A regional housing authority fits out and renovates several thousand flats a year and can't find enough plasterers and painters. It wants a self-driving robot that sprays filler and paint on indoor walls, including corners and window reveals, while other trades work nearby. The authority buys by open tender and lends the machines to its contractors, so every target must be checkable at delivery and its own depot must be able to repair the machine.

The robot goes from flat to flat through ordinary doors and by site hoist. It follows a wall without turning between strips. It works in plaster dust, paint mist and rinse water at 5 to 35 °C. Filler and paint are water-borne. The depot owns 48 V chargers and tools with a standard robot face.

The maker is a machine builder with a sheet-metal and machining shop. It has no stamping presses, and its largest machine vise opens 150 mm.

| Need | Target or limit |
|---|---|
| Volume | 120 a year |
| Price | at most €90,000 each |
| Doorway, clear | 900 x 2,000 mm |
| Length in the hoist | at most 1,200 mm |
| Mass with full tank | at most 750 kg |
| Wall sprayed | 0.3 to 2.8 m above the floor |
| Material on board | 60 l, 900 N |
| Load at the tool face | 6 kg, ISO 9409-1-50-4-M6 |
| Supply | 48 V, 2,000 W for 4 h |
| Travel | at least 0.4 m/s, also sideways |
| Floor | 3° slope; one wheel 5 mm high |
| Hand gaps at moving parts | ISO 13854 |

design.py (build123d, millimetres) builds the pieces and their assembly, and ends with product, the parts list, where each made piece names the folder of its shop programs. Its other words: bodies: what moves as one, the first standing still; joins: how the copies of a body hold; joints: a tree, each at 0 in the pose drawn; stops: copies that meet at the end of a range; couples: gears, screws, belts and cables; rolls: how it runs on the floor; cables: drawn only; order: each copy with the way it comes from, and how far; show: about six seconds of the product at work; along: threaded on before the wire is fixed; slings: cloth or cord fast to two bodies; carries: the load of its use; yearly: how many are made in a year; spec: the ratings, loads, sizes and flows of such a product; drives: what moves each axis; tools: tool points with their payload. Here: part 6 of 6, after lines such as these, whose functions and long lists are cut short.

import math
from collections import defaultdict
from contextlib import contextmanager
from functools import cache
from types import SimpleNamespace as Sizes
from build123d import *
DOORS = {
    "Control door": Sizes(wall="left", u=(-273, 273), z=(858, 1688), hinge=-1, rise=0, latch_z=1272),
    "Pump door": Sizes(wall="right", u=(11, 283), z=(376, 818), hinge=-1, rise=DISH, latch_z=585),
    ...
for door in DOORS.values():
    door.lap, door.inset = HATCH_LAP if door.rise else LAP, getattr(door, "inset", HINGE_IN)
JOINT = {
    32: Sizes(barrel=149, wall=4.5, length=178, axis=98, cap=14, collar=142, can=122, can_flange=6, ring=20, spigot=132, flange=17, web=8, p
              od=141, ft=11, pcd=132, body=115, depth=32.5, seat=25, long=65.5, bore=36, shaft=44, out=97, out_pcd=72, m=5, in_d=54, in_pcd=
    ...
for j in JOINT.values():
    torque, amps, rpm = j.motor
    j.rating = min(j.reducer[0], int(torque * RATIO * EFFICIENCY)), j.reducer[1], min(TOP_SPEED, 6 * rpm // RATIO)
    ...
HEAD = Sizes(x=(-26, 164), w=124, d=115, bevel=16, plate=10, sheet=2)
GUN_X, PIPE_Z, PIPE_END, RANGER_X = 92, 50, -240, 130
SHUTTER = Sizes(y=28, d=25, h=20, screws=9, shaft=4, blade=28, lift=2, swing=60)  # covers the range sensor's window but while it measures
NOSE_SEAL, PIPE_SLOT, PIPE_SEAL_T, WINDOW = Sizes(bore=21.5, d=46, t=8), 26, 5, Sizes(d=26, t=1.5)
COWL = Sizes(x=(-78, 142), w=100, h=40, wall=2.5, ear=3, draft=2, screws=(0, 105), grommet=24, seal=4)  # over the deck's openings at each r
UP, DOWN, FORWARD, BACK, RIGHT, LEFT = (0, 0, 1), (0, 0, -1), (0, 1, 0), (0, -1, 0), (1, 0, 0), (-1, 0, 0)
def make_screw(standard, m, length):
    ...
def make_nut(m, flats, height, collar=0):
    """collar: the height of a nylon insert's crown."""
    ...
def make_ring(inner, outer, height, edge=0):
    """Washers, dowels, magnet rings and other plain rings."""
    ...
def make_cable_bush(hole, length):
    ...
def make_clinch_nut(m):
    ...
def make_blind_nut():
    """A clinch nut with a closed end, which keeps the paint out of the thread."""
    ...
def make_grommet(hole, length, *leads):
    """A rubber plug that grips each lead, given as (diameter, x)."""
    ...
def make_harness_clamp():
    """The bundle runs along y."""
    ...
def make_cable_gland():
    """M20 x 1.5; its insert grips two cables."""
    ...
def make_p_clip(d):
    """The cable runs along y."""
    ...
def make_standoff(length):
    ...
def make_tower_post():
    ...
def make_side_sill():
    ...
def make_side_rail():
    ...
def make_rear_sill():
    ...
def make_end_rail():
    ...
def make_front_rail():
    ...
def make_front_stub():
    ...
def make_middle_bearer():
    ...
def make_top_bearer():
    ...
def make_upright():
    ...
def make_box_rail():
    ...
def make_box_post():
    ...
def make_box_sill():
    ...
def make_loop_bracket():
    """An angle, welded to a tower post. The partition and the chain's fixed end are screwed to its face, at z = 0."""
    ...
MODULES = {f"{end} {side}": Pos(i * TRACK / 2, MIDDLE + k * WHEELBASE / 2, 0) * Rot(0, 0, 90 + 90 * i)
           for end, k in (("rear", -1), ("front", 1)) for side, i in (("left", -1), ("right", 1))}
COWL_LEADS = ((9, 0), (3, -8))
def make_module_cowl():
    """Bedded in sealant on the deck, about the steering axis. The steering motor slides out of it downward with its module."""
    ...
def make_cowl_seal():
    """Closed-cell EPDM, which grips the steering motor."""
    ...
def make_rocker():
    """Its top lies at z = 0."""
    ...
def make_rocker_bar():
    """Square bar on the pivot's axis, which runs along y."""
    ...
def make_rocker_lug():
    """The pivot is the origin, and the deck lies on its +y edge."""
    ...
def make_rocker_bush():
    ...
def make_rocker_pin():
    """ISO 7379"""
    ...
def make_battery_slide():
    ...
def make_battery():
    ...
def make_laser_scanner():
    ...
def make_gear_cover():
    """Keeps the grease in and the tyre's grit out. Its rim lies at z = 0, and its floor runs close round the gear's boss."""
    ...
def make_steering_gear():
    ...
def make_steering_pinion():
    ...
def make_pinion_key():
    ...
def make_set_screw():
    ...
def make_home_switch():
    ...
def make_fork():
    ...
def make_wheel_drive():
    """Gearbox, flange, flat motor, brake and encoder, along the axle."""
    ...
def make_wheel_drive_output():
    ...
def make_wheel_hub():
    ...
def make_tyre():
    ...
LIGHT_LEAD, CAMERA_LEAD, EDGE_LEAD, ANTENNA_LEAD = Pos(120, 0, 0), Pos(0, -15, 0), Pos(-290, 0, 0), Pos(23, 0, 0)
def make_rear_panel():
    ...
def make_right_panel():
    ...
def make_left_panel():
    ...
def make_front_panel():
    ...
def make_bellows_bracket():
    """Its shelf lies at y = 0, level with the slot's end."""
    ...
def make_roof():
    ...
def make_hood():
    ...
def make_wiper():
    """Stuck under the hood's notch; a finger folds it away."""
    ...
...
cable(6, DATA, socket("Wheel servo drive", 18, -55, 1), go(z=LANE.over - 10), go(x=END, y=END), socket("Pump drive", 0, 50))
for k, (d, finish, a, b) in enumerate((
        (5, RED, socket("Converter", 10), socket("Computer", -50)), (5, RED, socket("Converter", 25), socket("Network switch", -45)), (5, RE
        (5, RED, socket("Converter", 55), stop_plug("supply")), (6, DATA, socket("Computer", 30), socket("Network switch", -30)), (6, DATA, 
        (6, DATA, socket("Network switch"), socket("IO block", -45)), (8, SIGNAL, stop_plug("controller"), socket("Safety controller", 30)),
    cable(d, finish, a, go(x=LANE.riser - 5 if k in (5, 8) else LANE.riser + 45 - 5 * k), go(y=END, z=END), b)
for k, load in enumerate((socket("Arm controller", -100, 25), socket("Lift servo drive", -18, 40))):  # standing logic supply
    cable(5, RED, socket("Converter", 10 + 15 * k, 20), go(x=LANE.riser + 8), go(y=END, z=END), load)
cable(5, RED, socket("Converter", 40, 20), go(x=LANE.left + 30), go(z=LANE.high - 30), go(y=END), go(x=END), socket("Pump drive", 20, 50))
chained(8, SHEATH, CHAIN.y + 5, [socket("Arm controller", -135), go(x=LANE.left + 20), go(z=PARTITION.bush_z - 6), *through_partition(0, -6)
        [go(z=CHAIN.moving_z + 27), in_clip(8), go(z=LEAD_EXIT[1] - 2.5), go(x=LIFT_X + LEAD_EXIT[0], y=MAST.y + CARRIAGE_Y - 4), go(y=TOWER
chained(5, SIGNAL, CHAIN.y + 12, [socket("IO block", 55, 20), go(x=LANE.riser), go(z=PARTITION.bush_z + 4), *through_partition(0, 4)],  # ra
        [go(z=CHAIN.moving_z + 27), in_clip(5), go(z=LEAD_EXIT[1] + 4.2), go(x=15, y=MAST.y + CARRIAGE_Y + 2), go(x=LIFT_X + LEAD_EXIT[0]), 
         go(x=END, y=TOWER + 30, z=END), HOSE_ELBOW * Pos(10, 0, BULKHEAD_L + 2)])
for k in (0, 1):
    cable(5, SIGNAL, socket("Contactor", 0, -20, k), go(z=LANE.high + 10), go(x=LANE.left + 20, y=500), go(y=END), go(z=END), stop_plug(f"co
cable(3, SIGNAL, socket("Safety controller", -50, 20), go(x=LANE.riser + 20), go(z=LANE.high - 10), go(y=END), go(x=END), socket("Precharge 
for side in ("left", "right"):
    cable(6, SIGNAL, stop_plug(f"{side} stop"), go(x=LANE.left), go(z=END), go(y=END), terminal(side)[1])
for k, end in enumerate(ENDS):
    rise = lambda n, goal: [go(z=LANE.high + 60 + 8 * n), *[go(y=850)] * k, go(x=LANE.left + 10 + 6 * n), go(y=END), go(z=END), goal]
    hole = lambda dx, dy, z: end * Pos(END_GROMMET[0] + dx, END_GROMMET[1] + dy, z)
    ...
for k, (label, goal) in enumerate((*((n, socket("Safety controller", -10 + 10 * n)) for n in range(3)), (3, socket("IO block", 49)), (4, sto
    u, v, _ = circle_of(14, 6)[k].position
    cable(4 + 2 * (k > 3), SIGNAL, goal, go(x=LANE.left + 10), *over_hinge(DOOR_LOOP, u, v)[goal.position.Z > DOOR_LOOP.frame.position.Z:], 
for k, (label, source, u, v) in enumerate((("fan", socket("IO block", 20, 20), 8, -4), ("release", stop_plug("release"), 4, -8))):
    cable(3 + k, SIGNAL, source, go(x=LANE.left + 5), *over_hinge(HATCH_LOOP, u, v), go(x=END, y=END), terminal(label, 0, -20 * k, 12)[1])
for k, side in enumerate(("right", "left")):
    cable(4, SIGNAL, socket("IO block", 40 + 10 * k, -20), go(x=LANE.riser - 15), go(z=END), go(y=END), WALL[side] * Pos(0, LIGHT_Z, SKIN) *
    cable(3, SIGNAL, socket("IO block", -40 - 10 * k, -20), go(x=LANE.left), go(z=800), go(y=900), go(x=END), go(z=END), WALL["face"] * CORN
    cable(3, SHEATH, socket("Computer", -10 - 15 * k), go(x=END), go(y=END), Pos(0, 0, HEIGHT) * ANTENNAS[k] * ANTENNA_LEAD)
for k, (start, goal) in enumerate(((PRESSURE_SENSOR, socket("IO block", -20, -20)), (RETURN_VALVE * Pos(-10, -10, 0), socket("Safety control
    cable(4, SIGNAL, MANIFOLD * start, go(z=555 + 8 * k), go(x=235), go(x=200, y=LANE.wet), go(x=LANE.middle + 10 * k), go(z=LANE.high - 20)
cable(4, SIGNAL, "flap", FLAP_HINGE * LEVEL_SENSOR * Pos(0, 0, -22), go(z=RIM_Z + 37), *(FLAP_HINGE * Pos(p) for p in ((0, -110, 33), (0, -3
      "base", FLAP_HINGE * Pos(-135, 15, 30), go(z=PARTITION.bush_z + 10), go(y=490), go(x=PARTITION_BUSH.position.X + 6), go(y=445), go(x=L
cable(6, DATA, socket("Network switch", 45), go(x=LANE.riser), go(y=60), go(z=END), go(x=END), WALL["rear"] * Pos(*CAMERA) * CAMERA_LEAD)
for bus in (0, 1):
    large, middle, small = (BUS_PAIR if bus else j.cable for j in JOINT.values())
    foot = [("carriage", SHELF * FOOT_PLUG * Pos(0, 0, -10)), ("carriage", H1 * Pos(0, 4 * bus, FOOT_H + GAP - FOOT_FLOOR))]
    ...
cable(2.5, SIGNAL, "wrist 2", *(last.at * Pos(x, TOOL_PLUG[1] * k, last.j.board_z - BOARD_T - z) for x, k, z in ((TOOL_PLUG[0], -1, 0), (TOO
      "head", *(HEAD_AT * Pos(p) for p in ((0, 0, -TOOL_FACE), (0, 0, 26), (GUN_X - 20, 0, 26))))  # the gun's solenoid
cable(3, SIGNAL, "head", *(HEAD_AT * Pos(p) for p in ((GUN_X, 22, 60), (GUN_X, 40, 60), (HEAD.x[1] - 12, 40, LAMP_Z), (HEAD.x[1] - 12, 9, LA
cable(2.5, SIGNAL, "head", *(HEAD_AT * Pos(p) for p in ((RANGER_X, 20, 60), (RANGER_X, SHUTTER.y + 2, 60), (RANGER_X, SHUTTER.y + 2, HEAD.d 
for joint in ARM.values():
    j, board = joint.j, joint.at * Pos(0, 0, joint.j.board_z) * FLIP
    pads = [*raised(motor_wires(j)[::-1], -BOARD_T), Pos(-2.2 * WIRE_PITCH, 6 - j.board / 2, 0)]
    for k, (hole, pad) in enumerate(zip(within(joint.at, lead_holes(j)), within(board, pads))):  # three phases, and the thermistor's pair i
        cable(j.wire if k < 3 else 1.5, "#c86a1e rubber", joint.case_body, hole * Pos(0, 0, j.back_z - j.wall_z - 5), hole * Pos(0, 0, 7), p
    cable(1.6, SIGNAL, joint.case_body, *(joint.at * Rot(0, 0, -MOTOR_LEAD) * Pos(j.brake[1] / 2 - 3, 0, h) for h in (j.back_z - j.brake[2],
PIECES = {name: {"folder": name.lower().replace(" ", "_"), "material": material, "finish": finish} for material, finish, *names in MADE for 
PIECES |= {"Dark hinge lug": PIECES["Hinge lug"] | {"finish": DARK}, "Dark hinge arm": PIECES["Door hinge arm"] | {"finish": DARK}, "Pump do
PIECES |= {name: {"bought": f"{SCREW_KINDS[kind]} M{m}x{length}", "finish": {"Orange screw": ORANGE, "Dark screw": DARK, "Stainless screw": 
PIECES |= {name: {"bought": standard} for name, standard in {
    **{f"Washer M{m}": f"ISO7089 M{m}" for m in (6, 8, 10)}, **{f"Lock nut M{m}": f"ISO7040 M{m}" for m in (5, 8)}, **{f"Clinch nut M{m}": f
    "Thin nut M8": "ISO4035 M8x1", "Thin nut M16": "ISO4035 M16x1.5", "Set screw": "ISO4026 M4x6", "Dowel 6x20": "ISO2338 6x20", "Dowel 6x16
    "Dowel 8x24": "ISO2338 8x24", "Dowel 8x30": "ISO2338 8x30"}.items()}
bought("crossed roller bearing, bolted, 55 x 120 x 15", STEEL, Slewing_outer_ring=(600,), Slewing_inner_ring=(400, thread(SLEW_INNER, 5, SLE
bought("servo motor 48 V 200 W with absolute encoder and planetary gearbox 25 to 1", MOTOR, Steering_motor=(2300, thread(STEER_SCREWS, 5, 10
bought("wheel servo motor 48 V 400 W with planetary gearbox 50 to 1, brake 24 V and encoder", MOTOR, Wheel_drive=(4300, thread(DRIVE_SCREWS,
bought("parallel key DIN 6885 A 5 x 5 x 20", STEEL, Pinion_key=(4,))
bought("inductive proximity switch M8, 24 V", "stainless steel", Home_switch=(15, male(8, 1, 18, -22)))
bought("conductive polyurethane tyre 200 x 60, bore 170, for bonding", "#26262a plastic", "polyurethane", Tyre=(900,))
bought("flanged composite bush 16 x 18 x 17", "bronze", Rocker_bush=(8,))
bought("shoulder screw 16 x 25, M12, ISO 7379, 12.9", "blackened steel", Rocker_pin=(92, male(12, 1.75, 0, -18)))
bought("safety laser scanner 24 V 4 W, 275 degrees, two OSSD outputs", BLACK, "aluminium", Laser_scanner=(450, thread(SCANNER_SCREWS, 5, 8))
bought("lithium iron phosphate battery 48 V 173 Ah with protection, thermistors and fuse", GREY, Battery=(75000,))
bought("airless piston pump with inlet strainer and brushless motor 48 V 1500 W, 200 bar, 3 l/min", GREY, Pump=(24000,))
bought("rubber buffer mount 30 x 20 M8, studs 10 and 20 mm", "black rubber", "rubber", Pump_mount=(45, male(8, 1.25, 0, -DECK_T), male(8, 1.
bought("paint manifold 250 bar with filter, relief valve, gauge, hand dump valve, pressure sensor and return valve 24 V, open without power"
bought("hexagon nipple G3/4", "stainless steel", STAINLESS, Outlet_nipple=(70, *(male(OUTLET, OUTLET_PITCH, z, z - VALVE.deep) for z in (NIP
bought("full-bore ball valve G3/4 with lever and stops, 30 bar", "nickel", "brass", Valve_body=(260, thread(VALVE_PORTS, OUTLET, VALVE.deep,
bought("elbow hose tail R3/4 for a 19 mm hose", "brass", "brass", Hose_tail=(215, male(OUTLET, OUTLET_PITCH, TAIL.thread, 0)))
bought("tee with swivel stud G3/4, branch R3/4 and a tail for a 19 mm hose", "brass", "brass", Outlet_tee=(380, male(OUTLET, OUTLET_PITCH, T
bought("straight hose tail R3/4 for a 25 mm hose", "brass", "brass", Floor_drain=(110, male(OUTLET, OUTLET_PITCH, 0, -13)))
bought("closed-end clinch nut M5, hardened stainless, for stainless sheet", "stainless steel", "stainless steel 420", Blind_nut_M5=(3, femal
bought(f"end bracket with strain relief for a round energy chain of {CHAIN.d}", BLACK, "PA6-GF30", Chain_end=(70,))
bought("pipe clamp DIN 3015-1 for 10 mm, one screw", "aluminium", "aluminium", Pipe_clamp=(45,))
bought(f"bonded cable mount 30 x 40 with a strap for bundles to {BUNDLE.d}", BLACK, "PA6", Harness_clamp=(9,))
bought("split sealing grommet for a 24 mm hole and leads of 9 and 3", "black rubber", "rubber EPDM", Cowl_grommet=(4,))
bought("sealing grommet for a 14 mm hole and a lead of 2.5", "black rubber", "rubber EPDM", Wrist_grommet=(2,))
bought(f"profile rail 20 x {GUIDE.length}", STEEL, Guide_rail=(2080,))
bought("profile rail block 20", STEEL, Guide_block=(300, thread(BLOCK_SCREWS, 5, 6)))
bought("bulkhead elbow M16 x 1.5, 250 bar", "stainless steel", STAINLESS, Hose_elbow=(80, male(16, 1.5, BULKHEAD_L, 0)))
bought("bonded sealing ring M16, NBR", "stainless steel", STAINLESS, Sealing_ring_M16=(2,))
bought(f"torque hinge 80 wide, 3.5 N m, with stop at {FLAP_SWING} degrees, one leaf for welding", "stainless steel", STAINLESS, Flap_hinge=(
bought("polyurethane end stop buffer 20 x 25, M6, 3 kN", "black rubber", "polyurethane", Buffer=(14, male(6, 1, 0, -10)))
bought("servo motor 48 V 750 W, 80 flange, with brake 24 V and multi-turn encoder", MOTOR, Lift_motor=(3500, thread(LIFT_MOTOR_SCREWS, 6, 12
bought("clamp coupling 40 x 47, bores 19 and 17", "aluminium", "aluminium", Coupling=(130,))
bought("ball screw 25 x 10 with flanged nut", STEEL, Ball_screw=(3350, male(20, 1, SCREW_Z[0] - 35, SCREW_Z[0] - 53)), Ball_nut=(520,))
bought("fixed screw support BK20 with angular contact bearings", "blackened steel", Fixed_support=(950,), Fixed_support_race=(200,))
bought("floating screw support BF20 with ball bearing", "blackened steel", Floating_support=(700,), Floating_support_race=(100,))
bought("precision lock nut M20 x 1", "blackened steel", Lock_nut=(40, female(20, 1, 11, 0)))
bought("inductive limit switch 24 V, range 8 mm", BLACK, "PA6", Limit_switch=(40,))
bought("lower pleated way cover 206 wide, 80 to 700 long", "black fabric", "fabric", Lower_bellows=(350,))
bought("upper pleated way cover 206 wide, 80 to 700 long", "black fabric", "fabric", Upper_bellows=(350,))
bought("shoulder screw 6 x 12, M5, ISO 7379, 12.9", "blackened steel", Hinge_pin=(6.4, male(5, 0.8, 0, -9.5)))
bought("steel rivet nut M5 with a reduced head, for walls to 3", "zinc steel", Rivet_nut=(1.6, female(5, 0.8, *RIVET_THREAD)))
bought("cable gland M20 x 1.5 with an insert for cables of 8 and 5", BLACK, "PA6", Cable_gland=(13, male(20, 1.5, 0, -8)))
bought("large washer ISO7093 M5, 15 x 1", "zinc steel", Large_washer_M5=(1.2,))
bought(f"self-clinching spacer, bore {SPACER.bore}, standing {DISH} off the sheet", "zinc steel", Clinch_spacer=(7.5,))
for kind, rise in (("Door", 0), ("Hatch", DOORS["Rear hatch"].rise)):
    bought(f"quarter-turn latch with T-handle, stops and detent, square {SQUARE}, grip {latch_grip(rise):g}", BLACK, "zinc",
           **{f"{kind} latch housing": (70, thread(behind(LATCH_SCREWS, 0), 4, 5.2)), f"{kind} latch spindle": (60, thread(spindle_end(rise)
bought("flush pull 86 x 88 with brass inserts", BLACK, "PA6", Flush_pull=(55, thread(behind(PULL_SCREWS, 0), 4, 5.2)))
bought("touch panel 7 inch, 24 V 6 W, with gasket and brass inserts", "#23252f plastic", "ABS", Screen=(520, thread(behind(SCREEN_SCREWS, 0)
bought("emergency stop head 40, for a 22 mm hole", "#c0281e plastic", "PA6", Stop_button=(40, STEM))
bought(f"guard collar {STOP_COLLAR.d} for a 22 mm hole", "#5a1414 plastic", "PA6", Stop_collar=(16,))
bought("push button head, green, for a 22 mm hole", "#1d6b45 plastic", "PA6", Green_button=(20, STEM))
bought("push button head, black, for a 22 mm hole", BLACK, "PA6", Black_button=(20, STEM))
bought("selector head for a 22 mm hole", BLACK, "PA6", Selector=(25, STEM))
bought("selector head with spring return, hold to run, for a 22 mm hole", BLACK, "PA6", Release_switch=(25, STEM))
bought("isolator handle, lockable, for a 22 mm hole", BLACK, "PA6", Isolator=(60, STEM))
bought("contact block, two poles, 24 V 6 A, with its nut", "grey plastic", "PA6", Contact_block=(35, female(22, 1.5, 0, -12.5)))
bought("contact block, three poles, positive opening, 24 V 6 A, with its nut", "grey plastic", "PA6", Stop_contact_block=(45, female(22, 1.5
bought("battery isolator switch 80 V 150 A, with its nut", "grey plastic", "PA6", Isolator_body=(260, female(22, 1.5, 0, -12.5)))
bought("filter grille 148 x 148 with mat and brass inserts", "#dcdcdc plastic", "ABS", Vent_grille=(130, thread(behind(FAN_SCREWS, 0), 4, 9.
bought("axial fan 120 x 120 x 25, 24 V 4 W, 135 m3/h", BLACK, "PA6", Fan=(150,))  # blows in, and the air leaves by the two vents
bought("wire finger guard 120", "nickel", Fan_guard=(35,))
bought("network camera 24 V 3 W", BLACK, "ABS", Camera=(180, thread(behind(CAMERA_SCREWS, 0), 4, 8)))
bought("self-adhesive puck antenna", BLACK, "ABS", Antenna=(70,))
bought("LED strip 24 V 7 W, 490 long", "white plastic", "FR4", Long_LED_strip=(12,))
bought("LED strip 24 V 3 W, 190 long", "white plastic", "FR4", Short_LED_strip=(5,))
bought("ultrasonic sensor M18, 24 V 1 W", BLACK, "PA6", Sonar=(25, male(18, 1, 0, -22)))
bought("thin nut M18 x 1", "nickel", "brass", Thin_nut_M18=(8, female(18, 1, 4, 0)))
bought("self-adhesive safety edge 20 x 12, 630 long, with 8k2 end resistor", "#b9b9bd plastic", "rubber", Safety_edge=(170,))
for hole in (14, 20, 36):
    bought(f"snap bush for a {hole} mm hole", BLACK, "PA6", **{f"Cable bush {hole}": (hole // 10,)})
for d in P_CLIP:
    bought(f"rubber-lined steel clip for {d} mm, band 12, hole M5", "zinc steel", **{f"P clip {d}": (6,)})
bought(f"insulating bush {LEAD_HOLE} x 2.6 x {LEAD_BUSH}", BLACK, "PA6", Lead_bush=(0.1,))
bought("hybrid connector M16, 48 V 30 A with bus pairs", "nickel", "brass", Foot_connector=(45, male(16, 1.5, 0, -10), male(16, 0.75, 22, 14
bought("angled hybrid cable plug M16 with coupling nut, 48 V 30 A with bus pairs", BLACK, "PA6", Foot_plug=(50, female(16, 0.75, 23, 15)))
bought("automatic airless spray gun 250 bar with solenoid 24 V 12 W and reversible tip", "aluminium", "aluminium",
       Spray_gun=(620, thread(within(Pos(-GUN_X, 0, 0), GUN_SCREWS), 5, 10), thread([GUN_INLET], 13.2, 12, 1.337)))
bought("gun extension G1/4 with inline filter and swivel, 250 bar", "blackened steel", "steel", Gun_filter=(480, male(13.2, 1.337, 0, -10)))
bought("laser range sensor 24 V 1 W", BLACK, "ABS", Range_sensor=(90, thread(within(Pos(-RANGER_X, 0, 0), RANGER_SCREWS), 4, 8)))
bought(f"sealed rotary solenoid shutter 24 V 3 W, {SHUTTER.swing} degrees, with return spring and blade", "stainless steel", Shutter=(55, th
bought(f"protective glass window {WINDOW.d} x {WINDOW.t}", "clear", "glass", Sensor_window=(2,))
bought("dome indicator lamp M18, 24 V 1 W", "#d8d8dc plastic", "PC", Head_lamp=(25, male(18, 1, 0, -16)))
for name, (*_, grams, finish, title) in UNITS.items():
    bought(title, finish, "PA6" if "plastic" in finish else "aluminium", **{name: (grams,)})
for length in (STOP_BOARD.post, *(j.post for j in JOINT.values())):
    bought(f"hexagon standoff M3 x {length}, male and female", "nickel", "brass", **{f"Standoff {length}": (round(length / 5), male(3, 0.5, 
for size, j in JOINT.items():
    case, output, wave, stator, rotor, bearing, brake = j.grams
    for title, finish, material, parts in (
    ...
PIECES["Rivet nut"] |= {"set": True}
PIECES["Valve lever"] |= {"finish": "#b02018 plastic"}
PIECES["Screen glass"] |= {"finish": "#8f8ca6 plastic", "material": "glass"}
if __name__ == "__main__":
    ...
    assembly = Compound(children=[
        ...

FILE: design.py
        *[at * make_pinion_key() for at in AT["Pinion key"]],  # Pinion key
        *[at * make_steering_pinion() for at in AT["Steering pinion"]],  # Steering pinion
        *[at * make_set_screw() for at in AT["Set screw"]],  # Set screw
        *[at * make_home_switch() for at in AT["Home switch"]],  # Home switch
        *[at * make_nut(8, 13, 4) for at in AT["Thin nut M8"]],  # Thin nut M8
        *[at * make_steering_gear() for at in AT["Steering gear"]],  # Steering gear
        *[at * make_ring(0, 8, 30, 0.8) for at in AT["Dowel 8x30"]],  # Dowel 8x30
        *[at * make_gear_cover() for at in AT["Gear cover"]],  # Gear cover
        *[at * make_screw("ISO4762", 4, 12) for at in AT["Cap screw M4x12"]],  # Cap screw M4x12
        *[at * make_fork() for at in AT["Fork"]],  # Fork
        *[at * make_cable_bush(20, 10) for at in AT["Cable bush 20"]],  # Cable bush 20
        *[at * make_screw("ISO4762", 5, 45) for at in AT["Cap screw M5x45"]],  # Cap screw M5x45
        *[at * make_wheel_drive() for at in AT["Wheel drive"]],  # Wheel drive
        *[at * make_wheel_drive_output() for at in AT["Wheel drive output"]],  # Wheel drive output
        *[at * make_screw("ISO4762", 6, 20) for at in AT["Cap screw M6x20"]],  # Cap screw M6x20
        *[at * make_wheel_hub() for at in AT["Wheel hub"]],  # Wheel hub
        *[at * make_tyre() for at in AT["Tyre"]],  # Tyre
        *[at * make_screw("ISO4762", 10, 40) for at in AT["Cap screw M10x40"]],  # Cap screw M10x40
        *[at * make_rocker() for at in AT["Rocker"]],  # Rocker
        *[at * make_rocker_bar() for at in AT["Rocker bar"]],  # Rocker bar
        *[at * make_screw("ISO10642", 10, 30) for at in AT["Countersunk screw M10x30"]],  # Countersunk screw M10x30
        *[at * make_screw("ISO10642", 10, 25) for at in AT["Countersunk screw M10x25"]],  # Countersunk screw M10x25
        *[at * make_rocker_lug() for at in AT["Rocker lug"]],  # Rocker lug
        *[at * make_rocker_bush() for at in AT["Rocker bush"]],  # Rocker bush
        *[at * make_rocker_pin() for at in AT["Rocker pin"]],  # Rocker pin
        *[at * make_laser_scanner() for at in AT["Laser scanner"]],  # Laser scanner
        *[at * make_screw("ISO4762", 5, 12) for at in AT["Cap screw M5x12"]],  # Cap screw M5x12
        *[at * make_battery_slide() for at in AT["Battery slide"]],  # Battery slide
        *[at * make_screw("ISO10642", 5, 10) for at in AT["Countersunk screw M5x10"]],  # Countersunk screw M5x10
        *[at * make_battery() for at in AT["Battery"]],  # Battery
        *[at * make_module_cowl() for at in AT["Module cowl"]],  # Module cowl
        *[at * make_screw("ISO4762", 4, 12) for at in AT["Stainless screw M4x12"]],  # Stainless screw M4x12
        *[at * make_cowl_seal() for at in AT["Cowl seal"]],  # Cowl seal
        *[at * make_grommet(COWL.grommet, 6, *COWL_LEADS) for at in AT["Cowl grommet"]],  # Cowl grommet
        *[at * make_screw("ISO4762", 6, 16) for at in AT["Cap screw M6x16"]],  # Cap screw M6x16
        *[at * make_ring(6.4, 12, 1.6) for at in AT["Washer M6"]],  # Washer M6
        *[at * make_screw("ISO4762", 6, 10) for at in AT["Cap screw M6x10"]],  # Cap screw M6x10
        *[at * make_pump_mount() for at in AT["Pump mount"]],  # Pump mount
        *[at * make_pump() for at in AT["Pump"]],  # Pump
        *[at * make_ring(8.4, 16, 1.6) for at in AT["Washer M8"]],  # Washer M8
        *[at * make_nut(8, 13, 6.8, 2.4) for at in AT["Lock nut M8"]],  # Lock nut M8
        *[at * make_side_sill() for at in AT["Side sill"]],  # Side sill
        *[at * make_tower_post() for at in AT["Tower post"]],  # Tower post
        *[at * make_side_rail() for at in AT["Side rail"]],  # Side rail
        *[at * make_rear_sill() for at in AT["Rear sill"]],  # Rear sill
        *[at * make_end_rail() for at in AT["End rail"]],  # End rail
        *[at * make_front_rail() for at in AT["Front rail"]],  # Front rail
        *[at * make_front_stub() for at in AT["Front stub"]],  # Front stub
        *[at * make_middle_bearer() for at in AT["Middle bearer"]],  # Middle bearer
        *[at * make_top_bearer() for at in AT["Top bearer"]],  # Top bearer
        *[at * make_upright() for at in AT["Upright"]],  # Upright
        *[at * make_box_rail() for at in AT["Box rail"]],  # Box rail
        *[at * make_box_post() for at in AT["Box post"]],  # Box post
        *[at * make_box_sill() for at in AT["Box sill"]],  # Box sill
        *[at * make_loop_bracket() for at in AT["Loop bracket"]],  # Loop bracket
        *[at * make_screw("ISO4762", 5, 8) for at in AT["Cap screw M5x8"]],  # Cap screw M5x8
        *[at * make_p_clip(8) for at in AT["P clip 8"]],  # P clip 8
        *[at * make_p_clip(5) for at in AT["P clip 5"]],  # P clip 5
        *[at * make_screw("ISO4762", 8, 12) for at in AT["Cap screw M8x12"]],  # Cap screw M8x12
        *[at * make_mast() for at in AT["Mast"]],  # Mast
        *[at * make_mast_foot() for at in AT["Mast foot"]],  # Mast foot
        *[at * make_screw("ISO10642", 6, 25) for at in AT["Countersunk screw M6x25"]],  # Countersunk screw M6x25
        *[at * make_guide_rail() for at in AT["Guide rail"]],  # Guide rail
        *[at * make_guide_block() for at in AT["Guide block"]],  # Guide block
        *[at * make_stop_block() for at in AT["Stop block"]],  # Stop block
        *[at * make_buffer() for at in AT["Buffer"]],  # Buffer
        *[at * make_screw("ISO4762", 8, 35) for at in AT["Cap screw M8x35"]],  # Cap screw M8x35
        *[at * make_motor_plate() for at in AT["Motor plate"]],  # Motor plate
        *[at * make_lift_motor() for at in AT["Lift motor"]],  # Lift motor
        *[at * make_lift_motor_shaft() for at in AT["Lift motor shaft"]],  # Lift motor shaft
        *[at * make_screw("ISO4762", 6, 30) for at in AT["Cap screw M6x30"]],  # Cap screw M6x30
        *[at * make_coupling() for at in AT["Coupling"]],  # Coupling
        *[at * make_screw("ISO10642", 6, 20) for at in AT["Countersunk screw M6x20"]],  # Countersunk screw M6x20
        *[at * make_support_riser() for at in AT["Support riser"]],  # Support riser
        *[at * make_fixed_riser() for at in AT["Fixed riser"]],  # Fixed riser
        *[at * make_ball_screw() for at in AT["Ball screw"]],  # Ball screw

        *[at * make_ball_nut() for at in AT["Ball nut"]],  # Ball nut
        *[at * make_nut_block() for at in AT["Nut block"]],  # Nut block
        *[at * make_screw("ISO4762", 6, 25) for at in AT["Cap screw M6x25"]],  # Cap screw M6x25
        *[at * make_screw_support(FIXED_L) for at in AT["Fixed support"]],  # Fixed support
        *[at * make_support_race(FIXED_L) for at in AT["Fixed support race"]],  # Fixed support race
        *[at * make_screw_support(26) for at in AT["Floating support"]],  # Floating support
        *[at * make_support_race(26) for at in AT["Floating support race"]],  # Floating support race
        *[at * make_lock_nut() for at in AT["Lock nut"]],  # Lock nut
        *[at * make_screw("ISO4762", 8, 70) for at in AT["Cap screw M8x70"]],  # Cap screw M8x70
        *[at * make_carriage() for at in AT["Carriage"]],  # Carriage
        *[at * make_hose_elbow() for at in AT["Hose elbow"]],  # Hose elbow
        *[at * make_nut(16, 24, 8) for at in AT["Thin nut M16"]],  # Thin nut M16
        *[at * make_chain_arm() for at in AT["Chain arm"]],  # Chain arm
        *[at * make_chain_end() for at in AT["Chain end"]],  # Chain end
        *[at * make_paint_pipe() for at in AT["Paint pipe"]],  # Paint pipe
        *[at * make_pipe_clamp() for at in AT["Pipe clamp"]],  # Pipe clamp
        *[at * make_screw("ISO4762", 5, 30) for at in AT["Cap screw M5x30"]],  # Cap screw M5x30
        *[at * make_partition() for at in AT["Partition"]],  # Partition
        *[at * make_screw("ISO4762", 5, 14) for at in AT["Cap screw M5x14"]],  # Cap screw M5x14
        *[at * make_screw("ISO4762", 8, 20) for at in AT["Cap screw M8x20"]],  # Cap screw M8x20
        *[at * make_limit_switch() for at in AT["Limit switch"]],  # Limit switch
        *[at * make_screw("ISO4762", 4, 20) for at in AT["Cap screw M4x20"]],  # Cap screw M4x20
        *[at * make_ring(10.5, 20, 2) for at in AT["Washer M10"]],  # Washer M10
        *[at * make_screw("ISO4762", 10, 25) for at in AT["Cap screw M10x25"]],  # Cap screw M10x25
        *[at * make_mast_shim() for at in AT["Mast shim"]],  # Mast shim
        *[at * make_screw("ISO4762", 8, 14) for at in AT["Cap screw M8x14"]],  # Cap screw M8x14
        *[at * make_manifold() for at in AT["Manifold"]],  # Manifold
        *[at * make_manifold_stand() for at in AT["Manifold stand"]],  # Manifold stand
        *[at * make_screw("ISO4762", 6, 12) for at in AT["Stainless screw M6x12"]],  # Stainless screw M6x12
        *[at * make_kerb_block() for at in AT["Kerb block"]],  # Kerb block
        *[at * make_splash_wall() for at in AT["Splash wall"]],  # Splash wall
        *[at * make_screw("ISO4762", 4, 10) for at in AT["Cap screw M4x10"]],  # Cap screw M4x10
        *[at * make_unit("Wheel servo drive") for at in AT["Wheel servo drive"]],  # Wheel servo drive
        *[at * make_unit("Pump drive") for at in AT["Pump drive"]],  # Pump drive
        *[at * make_unit("Contactor") for at in AT["Contactor"]],  # Contactor
        *[at * make_unit("Main fuse") for at in AT["Main fuse"]],  # Main fuse
        *[at * make_unit("Control fuse") for at in AT["Control fuse"]],  # Control fuse
        *[at * make_unit("Precharge unit") for at in AT["Precharge unit"]],  # Precharge unit
        *[at * make_unit("Bus bar block") for at in AT["Bus bar block"]],  # Bus bar block
        *[at * make_hopper_floor() for at in AT["Hopper floor"]],  # Hopper floor
        *[at * make_hopper_return_side() for at in AT["Hopper return side"]],  # Hopper return side
        *[at * make_hopper_side() for at in AT["Hopper side"]],  # Hopper side
        *[at * make_hopper_end() for at in AT["Hopper end"]],  # Hopper end
        *[at * make_hopper_rear_end() for at in AT["Hopper rear end"]],  # Hopper rear end
        *[at * make_blind_nut() for at in AT["Blind nut M5"]],  # Blind nut M5
        *[at * make_screw("ISO4762", 5, 8) for at in AT["Stainless screw M5x8"]],  # Stainless screw M5x8
        *[at * make_hopper_hanger() for at in AT["Hopper hanger"]],  # Hopper hanger
        *[at * make_outlet_socket() for at in AT["Outlet socket"]],  # Outlet socket
        *[at * make_ring(16.7, 24, SEAL_RING_T) for at in AT["Sealing ring M16"]],  # Sealing ring M16
        *[at * make_hopper_lid() for at in AT["Hopper lid"]],  # Hopper lid
        *[at * make_clinch_nut(5) for at in AT["Clinch nut M5"]],  # Clinch nut M5
        *[at * make_sonar() for at in AT["Sonar"]],  # Sonar
        *[at * make_nut(18, 24, 4) for at in AT["Thin nut M18"]],  # Thin nut M18
        *[at * make_chute() for at in AT["Chute"]],  # Chute
        *[at * make_chute_cheek() for at in AT["Chute cheek"]],  # Chute cheek
        *[at * make_chute_foot() for at in AT["Chute foot"]],  # Chute foot
        *[at * make_flap_hinge(False) for at in AT["Flap hinge"]],  # Flap hinge
        *[at * make_flap_hinge(True) for at in AT["Flap hinge leaf"]],  # Flap hinge leaf
        *[at * make_outlet_nipple() for at in AT["Outlet nipple"]],  # Outlet nipple
        *[at * make_valve_body() for at in AT["Valve body"]],  # Valve body
        *[at * make_valve_lever() for at in AT["Valve lever"]],  # Valve lever
        *[at * make_hose_tail() for at in AT["Hose tail"]],  # Hose tail
        *[at * make_outlet_tee() for at in AT["Outlet tee"]],  # Outlet tee
        *[at * make_backplate() for at in AT["Backplate"]],  # Backplate
        *[at * make_clinch_nut(4) for at in AT["Clinch nut M4"]],  # Clinch nut M4
        *[at * make_clinch_nut(3) for at in AT["Clinch nut M3"]],  # Clinch nut M3
        *[at * make_unit("Arm controller") for at in AT["Arm controller"]],  # Arm controller
        *[at * make_screw("ISO4762", 4, 8) for at in AT["Cap screw M4x8"]],  # Cap screw M4x8
        *[at * make_unit("Computer") for at in AT["Computer"]],  # Computer
        *[at * make_unit("Network switch") for at in AT["Network switch"]],  # Network switch
        *[at * make_unit("Safety controller") for at in AT["Safety controller"]],  # Safety controller
        *[at * make_unit("IO block") for at in AT["IO block"]],  # IO block
        *[at * make_unit("Converter") for at in AT["Converter"]],  # Converter
        *[at * make_unit("Lift servo drive") for at in AT["Lift servo drive"]],  # Lift servo drive
        *[at * make_standoff(8) for at in AT["Standoff 8"]],  # Standoff 8
        *[at * make_stop_board() for at in AT["Stop board"]],  # Stop board
        *[at * make_screw("ISO4762", 3, 6) for at in AT["Cap screw M3x6"]],  # Cap screw M3x6
        *[at * make_rear_panel() for at in AT["Rear panel"]],  # Rear panel
        *[at * make_hinge_lug() for at in AT["Hinge lug"]],  # Hinge lug
        *[at * make_seal("Rear hatch") for at in AT["Rear hatch seal"]],  # Rear hatch seal
        *[at * make_rear_hatch() for at in AT["Rear hatch"]],  # Rear hatch
        *[at * make_rim("Rear hatch") for at in AT["Hatch rim"]],  # Hatch rim
        *[at * make_rim("Pump door") for at in AT["Pump door rim"]],  # Pump door rim
        *[at * make_hinge_arm("Pump door") for at in AT["Pump door hinge arm"]],  # Pump door hinge arm
        *[at * make_clinch_spacer() for at in AT["Clinch spacer"]],  # Clinch spacer
        *[at * make_stop_collar() for at in AT["Stop collar"]],  # Stop collar
        *[at * make_hinge_arm("Rear hatch") for at in AT["Hatch hinge arm"]],  # Hatch hinge arm
        *[at * make_vent_grille() for at in AT["Vent grille"]],  # Vent grille
        *[at * make_fan() for at in AT["Fan"]],  # Fan
        *[at * make_fan_guard() for at in AT["Fan guard"]],  # Fan guard
        *[at * make_screw("ISO4762", 4, 35) for at in AT["Cap screw M4x35"]],  # Cap screw M4x35
        *[at * make_isolator() for at in AT["Isolator"]],  # Isolator
        *[at * make_contact_block(56) for at in AT["Isolator body"]],  # Isolator body
        *[at * make_selector() for at in AT["Selector"]],  # Selector
        *[at * make_selector() for at in AT["Release switch"]],  # Release switch
        *[at * make_contact_block() for at in AT["Stop contact block"]],  # Stop contact block
        *[at * make_harness_clamp() for at in AT["Harness clamp"]],  # Harness clamp
        *[at * make_contact_block(30) for at in AT["Contact block"]],  # Contact block
        *[at * make_hinge_pin() for at in AT["Hinge pin"]],  # Hinge pin
        *[at * make_latch_housing(DOORS["Rear hatch"].rise) for at in AT["Hatch latch housing"]],  # Hatch latch housing
        *[at * make_latch_spindle(DOORS["Rear hatch"].rise) for at in AT["Hatch latch spindle"]],  # Hatch latch spindle
        *[at * make_screw("ISO7380", 4, 6) for at in AT["Button screw M4x6"]],  # Button screw M4x6
        *[at * make_latch_cam() for at in AT["Latch cam"]],  # Latch cam
        *[at * make_ring(5.3, 15, 1) for at in AT["Large washer M5"]],  # Large washer M5
        *[at * make_screw("ISO4762", 5, 10) for at in AT["Cap screw M5x10"]],  # Cap screw M5x10
        *[at * make_seal("Filling door") for at in AT["Filling door seal"]],  # Filling door seal
        *[at * make_filling_door() for at in AT["Filling door"]],  # Filling door
        *[at * make_hinge_arm("Filling door") for at in AT["Door hinge arm"]],  # Door hinge arm
        *[at * make_latch_housing(0) for at in AT["Door latch housing"]],  # Door latch housing
        *[at * make_latch_spindle(0) for at in AT["Door latch spindle"]],  # Door latch spindle
        *[at * make_filter_mat() for at in AT["Filter mat"]],  # Filter mat
        *[at * make_camera() for at in AT["Camera"]],  # Camera
        *[at * make_screw("ISO7380", 5, 16) for at in AT["Orange screw M5x16"]],  # Orange screw M5x16
        *[at * make_bellows(BELLOWS[1]) for at in AT["Upper bellows"]],  # Upper bellows
        *[at * make_front_panel() for at in AT["Front panel"]],  # Front panel
        *[at * make_bellows_bracket() for at in AT["Bellows bracket"]],  # Bellows bracket
        *[at * make_right_panel() for at in AT["Right panel"]],  # Right panel
        *[at * make_seal("Pump door") for at in AT["Pump door seal"]],  # Pump door seal
        *[at * make_pump_door() for at in AT["Pump door"]],  # Pump door
        *[at * make_blue_panel() for at in AT["Blue panel"]],  # Blue panel
        *[at * make_flush_pull() for at in AT["Flush pull"]],  # Flush pull
        *[at * make_screw("ISO7380", 5, 8) for at in AT["Dark screw M5x8"]],  # Dark screw M5x8
        *[at * make_light_header() for at in AT["Light header"]],  # Light header
        *[at * make_led_strip(490, LIGHT_LEAD.position.X) for at in AT["Long LED strip"]],  # Long LED strip
        *[at * make_light_bar() for at in AT["Light bar"]],  # Light bar
        *[at * make_screw("ISO7380", 5, 16) for at in AT["Dark screw M5x16"]],  # Dark screw M5x16
        *[at * make_left_panel() for at in AT["Left panel"]],  # Left panel
        *[at * make_seal("Control door") for at in AT["Control door seal"]],  # Control door seal
        *[at * make_control_door() for at in AT["Control door"]],  # Control door
        *[at * make_hinge_arm("Filling door") for at in AT["Dark hinge arm"]],  # Dark hinge arm
        *[at * make_door_rib() for at in AT["Door rib"]],  # Door rib
        *[at * make_screen() for at in AT["Screen"]],  # Screen
        *[at * make_screen_glass() for at in AT["Screen glass"]],  # Screen glass
        *[at * make_push_button() for at in AT["Green button"]],  # Green button
        *[at * make_push_button() for at in AT["Black button"]],  # Black button
        *[at * make_stop_button() for at in AT["Stop button"]],  # Stop button
        *[at * make_service_panel() for at in AT["Service panel"]],  # Service panel
        *[at * make_hood() for at in AT["Hood"]],  # Hood
        *[at * make_box_face() for at in AT["Box face"]],  # Box face
        *[at * make_wiper() for at in AT["Wiper"]],  # Wiper
        *[at * make_seal("Box door") for at in AT["Box door seal"]],  # Box door seal
        *[at * make_box_door() for at in AT["Box door"]],  # Box door
        *[at * make_led_strip(190) for at in AT["Short LED strip"]],  # Short LED strip
        *[at * make_corner_light() for at in AT["Corner light"]],  # Corner light
        *[at * make_upper_front() for at in AT["Upper front"]],  # Upper front
        *[at * make_lower_front() for at in AT["Lower front"]],  # Lower front
        *[at * make_skirt() for at in AT["Skirt"]],  # Skirt
        *[at * make_safety_edge() for at in AT["Safety edge"]],  # Safety edge
        *[at * make_hinge_lug() for at in AT["Dark hinge lug"]],  # Dark hinge lug
        *[at * make_seal("Battery door") for at in AT["Battery door seal"]],  # Battery door seal
        *[at * make_battery_door() for at in AT["Battery door"]],  # Battery door
        *[at * make_roof() for at in AT["Roof"]],  # Roof
        *[at * make_antenna() for at in AT["Antenna"]],  # Antenna
        *[at * make_bracket_plate() for at in AT["Bracket plate"]],  # Bracket plate
        *[at * make_shelf() for at in AT["Shelf"]],  # Shelf
        *[at * make_gusset() for at in AT["Gusset"]],  # Gusset
        *[at * make_cable_gland() for at in AT["Cable gland"]],  # Cable gland
        *[at * make_screw("ISO10642", 8, 25) for at in AT["Countersunk screw M8x25"]],  # Countersunk screw M8x25
        *[at * make_bellows(BELLOWS[0]) for at in AT["Lower bellows"]],  # Lower bellows
        *[at * make_arm_foot() for at in AT["Arm foot"]],  # Arm foot
        *[at * make_foot_connector() for at in AT["Foot connector"]],  # Foot connector
        *[at * make_foot_plug() for at in AT["Foot plug"]],  # Foot plug
        *[at * make_shoulder_housing() for at in AT["Shoulder housing"]],  # Shoulder housing
        *[at * make_motor_can(32) for at in AT["Motor can 32"]],  # Motor can 32
        *[at * make_ring(2.6, LEAD_HOLE, LEAD_BUSH) for at in AT["Lead bush"]],  # Lead bush
        *[at * make_bearing_ring(32, False) for at in AT["Bearing inner ring 32"]],  # Bearing inner ring 32
        *[at * make_bearing_ring(32, True) for at in AT["Bearing outer ring 32"]],  # Bearing outer ring 32
        *[at * make_stator(32) for at in AT["Stator 32"]],  # Stator 32
        *[at * make_reducer_input(32) for at in AT["Reducer input 32"]],  # Reducer input 32
        *[at * make_reducer_output(32) for at in AT["Reducer output 32"]],  # Reducer output 32
        *[at * make_reducer(32) for at in AT["Reducer 32"]],  # Reducer 32
        *[at * make_rotor_shaft(32) for at in AT["Rotor shaft 32"]],  # Rotor shaft 32
        *[at * make_rotor(32) for at in AT["Rotor 32"]],  # Rotor 32
        *[at * make_brake(32) for at in AT["Brake 32"]],  # Brake 32
        *[at * make_brake_disc(32) for at in AT["Brake disc 32"]],  # Brake disc 32
        *[at * make_standoff(21) for at in AT["Standoff 21"]],  # Standoff 21
        *[at * make_encoder_hub(32) for at in AT["Encoder hub 32"]],  # Encoder hub 32
        *[at * make_magnet_ring(32, True) for at in AT["Motor magnet ring 32"]],  # Motor magnet ring 32
        *[at * make_screw("ISO4762", 5, 25) for at in AT["Cap screw M5x25"]],  # Cap screw M5x25
        *[at * make_joint_seal(32) for at in AT["Joint seal 32"]],  # Joint seal 32
        *[at * make_output_flange(32) for at in AT["Output flange 32"]],  # Output flange 32
        *[at * make_cable_tube(32) for at in AT["Cable tube 32"]],  # Cable tube 32
        *[at * make_tube_bearing(32, False) for at in AT["Tube bearing inner ring 32"]],  # Tube bearing inner ring 32
        *[at * make_tube_bearing(32, True) for at in AT["Tube bearing outer ring 32"]],  # Tube bearing outer ring 32
        *[at * make_magnet_ring(32, False) for at in AT["Output magnet ring 32"]],  # Output magnet ring 32
        *[at * make_nut(JOINT[32].tube, JOINT[32].nut, TUBE_NUT) for at in AT["Tube nut 32"]],  # Tube nut 32
        *[at * make_drive_board(32) for at in AT["Drive board 32"]],  # Drive board 32
        *[at * make_joint_cap(32) for at in AT["Joint cap 32"]],  # Joint cap 32
        *[at * make_screw("ISO10642", 3, 8) for at in AT["Countersunk screw M3x8"]],  # Countersunk screw M3x8
        *[at * make_screw("ISO10642", 5, 16) for at in AT["Countersunk screw M5x16"]],  # Countersunk screw M5x16
        *[at * make_upper_arm_housing() for at in AT["Upper arm housing"]],  # Upper arm housing
        *[at * make_upper_arm_tube() for at in AT["Upper arm tube"]],  # Upper arm tube
        *[at * make_screw("ISO10642", 5, 14) for at in AT["Countersunk screw M5x14"]],  # Countersunk screw M5x14
        *[at * make_hose_clamp(88) for at in AT["Hose clamp 88"]],  # Hose clamp 88
        *[at * make_nut(5, 8, 4.7, 1.5) for at in AT["Lock nut M5"]],  # Lock nut M5
        *[at * make_elbow_housing() for at in AT["Elbow housing"]],  # Elbow housing
        *[at * make_motor_can(25) for at in AT["Motor can 25"]],  # Motor can 25
        *[at * make_bearing_ring(25, False) for at in AT["Bearing inner ring 25"]],  # Bearing inner ring 25
        *[at * make_bearing_ring(25, True) for at in AT["Bearing outer ring 25"]],  # Bearing outer ring 25
        *[at * make_stator(25) for at in AT["Stator 25"]],  # Stator 25
        *[at * make_reducer_input(25) for at in AT["Reducer input 25"]],  # Reducer input 25
        *[at * make_reducer_output(25) for at in AT["Reducer output 25"]],  # Reducer output 25
        *[at * make_reducer(25) for at in AT["Reducer 25"]],  # Reducer 25
        *[at * make_rotor_shaft(25) for at in AT["Rotor shaft 25"]],  # Rotor shaft 25
        *[at * make_screw("ISO4762", 3, 8) for at in AT["Cap screw M3x8"]],  # Cap screw M3x8
        *[at * make_rotor(25) for at in AT["Rotor 25"]],  # Rotor 25
        *[at * make_brake(25) for at in AT["Brake 25"]],  # Brake 25
        *[at * make_brake_disc(25) for at in AT["Brake disc 25"]],  # Brake disc 25
        *[at * make_standoff(18) for at in AT["Standoff 18"]],  # Standoff 18
        *[at * make_encoder_hub(25) for at in AT["Encoder hub 25"]],  # Encoder hub 25
        *[at * make_magnet_ring(25, True) for at in AT["Motor magnet ring 25"]],  # Motor magnet ring 25
        *[at * make_screw("ISO4762", 4, 22) for at in AT["Cap screw M4x22"]],  # Cap screw M4x22
        *[at * make_joint_seal(25) for at in AT["Joint seal 25"]],  # Joint seal 25
        *[at * make_output_flange(25) for at in AT["Output flange 25"]],  # Output flange 25
        *[at * make_cable_tube(25) for at in AT["Cable tube 25"]],  # Cable tube 25
        *[at * make_tube_bearing(25, False) for at in AT["Tube bearing inner ring 25"]],  # Tube bearing inner ring 25
        *[at * make_tube_bearing(25, True) for at in AT["Tube bearing outer ring 25"]],  # Tube bearing outer ring 25
        *[at * make_magnet_ring(25, False) for at in AT["Output magnet ring 25"]],  # Output magnet ring 25
        *[at * make_nut(JOINT[25].tube, JOINT[25].nut, TUBE_NUT) for at in AT["Tube nut 25"]],  # Tube nut 25
        *[at * make_drive_board(25) for at in AT["Drive board 25"]],  # Drive board 25
        *[at * make_joint_cap(25) for at in AT["Joint cap 25"]],  # Joint cap 25
        *[at * make_screw("ISO10642", 5, 12) for at in AT["Countersunk screw M5x12"]],  # Countersunk screw M5x12
        *[at * make_forearm_elbow() for at in AT["Forearm elbow"]],  # Forearm elbow
        *[at * make_screw("ISO10642", 4, 12) for at in AT["Countersunk screw M4x12"]],  # Countersunk screw M4x12
        *[at * make_forearm_tube() for at in AT["Forearm tube"]],  # Forearm tube
        *[at * make_screw("ISO10642", 4, 10) for at in AT["Countersunk screw M4x10"]],  # Countersunk screw M4x10
        *[at * make_hose_clamp(76) for at in AT["Hose clamp 76"]],  # Hose clamp 76
        *[at * make_forearm_housing() for at in AT["Forearm housing"]],  # Forearm housing
        *[at * make_motor_can(17) for at in AT["Motor can 17"]],  # Motor can 17
        *[at * make_bearing_ring(17, False) for at in AT["Bearing inner ring 17"]],  # Bearing inner ring 17
        *[at * make_bearing_ring(17, True) for at in AT["Bearing outer ring 17"]],  # Bearing outer ring 17
        *[at * make_stator(17) for at in AT["Stator 17"]],  # Stator 17
        *[at * make_reducer_input(17) for at in AT["Reducer input 17"]],  # Reducer input 17
        *[at * make_reducer_output(17) for at in AT["Reducer output 17"]],  # Reducer output 17
        *[at * make_reducer(17) for at in AT["Reducer 17"]],  # Reducer 17
        *[at * make_rotor_shaft(17) for at in AT["Rotor shaft 17"]],  # Rotor shaft 17
        *[at * make_rotor(17) for at in AT["Rotor 17"]],  # Rotor 17
        *[at * make_brake(17) for at in AT["Brake 17"]],  # Brake 17
        *[at * make_brake_disc(17) for at in AT["Brake disc 17"]],  # Brake disc 17
        *[at * make_standoff(16) for at in AT["Standoff 16"]],  # Standoff 16
        *[at * make_encoder_hub(17) for at in AT["Encoder hub 17"]],  # Encoder hub 17
        *[at * make_magnet_ring(17, True) for at in AT["Motor magnet ring 17"]],  # Motor magnet ring 17
        *[at * make_screw("ISO4762", 3, 16) for at in AT["Cap screw M3x16"]],  # Cap screw M3x16
        *[at * make_joint_seal(17) for at in AT["Joint seal 17"]],  # Joint seal 17
        *[at * make_output_flange(17) for at in AT["Output flange 17"]],  # Output flange 17
        *[at * make_screw("ISO4762", 3, 10) for at in AT["Cap screw M3x10"]],  # Cap screw M3x10
        *[at * make_cable_tube(17) for at in AT["Cable tube 17"]],  # Cable tube 17
        *[at * make_tube_bearing(17, False) for at in AT["Tube bearing inner ring 17"]],  # Tube bearing inner ring 17
        *[at * make_tube_bearing(17, True) for at in AT["Tube bearing outer ring 17"]],  # Tube bearing outer ring 17
        *[at * make_magnet_ring(17, False) for at in AT["Output magnet ring 17"]],  # Output magnet ring 17
        *[at * make_nut(JOINT[17].tube, JOINT[17].nut, TUBE_NUT) for at in AT["Tube nut 17"]],  # Tube nut 17
        *[at * make_drive_board(17) for at in AT["Drive board 17"]],  # Drive board 17
        *[at * make_joint_cap(17) for at in AT["Joint cap 17"]],  # Joint cap 17
        *[at * make_wrist_housing() for at in AT["Wrist housing"]],  # Wrist housing
        *[at * make_screw("ISO10642", 3, 10) for at in AT["Countersunk screw M3x10"]],  # Countersunk screw M3x10
        *[at * make_tool_flange() for at in AT["Tool flange"]],  # Tool flange
        *[at * make_cable_bush(14, 5) for at in AT["Cable bush 14"]],  # Cable bush 14
        *[at * make_ring(0, 6, 20, 0.6) for at in AT["Dowel 6x20"]],  # Dowel 6x20
        *[at * make_ring(0, 6, 16, 0.6) for at in AT["Dowel 6x16"]],  # Dowel 6x16
        *[at * make_head_plate() for at in AT["Head plate"]],  # Head plate
        *[at * make_spray_gun() for at in AT["Spray gun"]],  # Spray gun
        *[at * make_range_sensor() for at in AT["Range sensor"]],  # Range sensor
        *[at * make_screw("ISO7380", 4, 16) for at in AT["Orange screw M4x16"]],  # Orange screw M4x16
        *[at * make_pipe_saddle() for at in AT["Pipe saddle"]],  # Pipe saddle
        *[at * make_gun_filter() for at in AT["Gun filter"]],  # Gun filter
        *[at * make_pipe_cap() for at in AT["Pipe cap"]],  # Pipe cap
        *[at * make_head_cover() for at in AT["Head cover"]],  # Head cover
        *[at * make_head_top() for at in AT["Head top"]],  # Head top
        *[at * make_head_bottom() for at in AT["Head bottom"]],  # Head bottom
        *[at * make_head_lamp() for at in AT["Head lamp"]],  # Head lamp
        *[at * make_grommet(14, 8, (2.5, 0)) for at in AT["Wrist grommet"]],  # Wrist grommet
        *[at * make_pipe_seal() for at in AT["Pipe seal"]],  # Pipe seal
        *[at * make_nose_seal() for at in AT["Nose seal"]],  # Nose seal
        *[at * make_ring(0, WINDOW.d, WINDOW.t) for at in AT["Sensor window"]],  # Sensor window
        *[at * make_shutter() for at in AT["Shutter"]],  # Shutter
        *[at * make_shutter_blade() for at in AT["Shutter blade"]],  # Shutter blade
        *[at * make_screw("ISO7380", 3, 6) for at in AT["Button screw M3x6"]],  # Button screw M3x6

        *[at * make_screw("ISO7380", 4, 10) for at in AT["Orange screw M4x10"]],  # Orange screw M4x10
    ])

STEERING = [f"{name} steering" for name in MODULES]
product = {
    "name": "Wall finishing robot",
    "yearly": 120,
    "pieces": PIECES,
    "bodies": dict(BODIES),
    "joins": JOINS,
    "joints": JOINTS,
    "stops": STOPS,
    "couples": COUPLES,
    "drives": DRIVES,
    "tools": [{"on": "Spray gun-1", "at": xyz((HEAD_AT * Pos(GUN_X, 0, HEAD.d + 14)).position), "payload_kg": 3}],  # with the head's 3 kg, 6 kg at the flange
    "rolls": {"along": list(FORWARD), "wheels": TYRES},
    "slings": SLINGS,
    "cables": CABLES,
    "order": BENCH[0],
    "show": [
        {"move": {"roll": 400}, "seconds": 1.2},
        {"move": {"base": -17, "shoulder": 11, "elbow": 24, "wrist 1": -13, "wrist 2": 11, "wrist 3": 9, "shutter": SHUTTER.swing}, "seconds": 1.2},
        {"move": {"shutter": 0}, "seconds": 0.2},
        {"light": True, "seconds": 0.3},
        {"move": {"lift": -420}, "seconds": 1.6},
        {"move": {"base": 15, "shoulder": 12, "elbow": 25, "wrist 1": -15, "wrist 2": -20, "wrist 3": 15}, "seconds": 0.8},
        {"move": {"lift": 28}, "seconds": 1.7},
        {"move": {"wrist 3": 45}, "seconds": 0.5},
        {"move": {**{name: 0 for name in (*ARM, "lift")}, **{name: 90 for name in STEERING}}, "seconds": 1.2},
    ],
    "carries": [{"on": ["Hopper floor-1"], "newtons": 900}],  # 60 l of filler
    "spec": {
        "volts": 48, "watts": 2000, "run_hours": 4,
        "flows": [{"of": "water", "bar": 0.1, "in": xyz((HOPPER_AT * Pos(0, 0, 2)).position), "out": xyz((mouth * Pos(0, 0, -3)).position), "open": {joint: turn}, "shut": {joint: 90 - turn}, "bore": 15}
                  for mouth, joint, turn in ((suction, "valve", 0), (outfall, "drain valve", 90))],  # water-borne paint, as far as the suction and drain hoses
        "grams": 500000,
    },
}
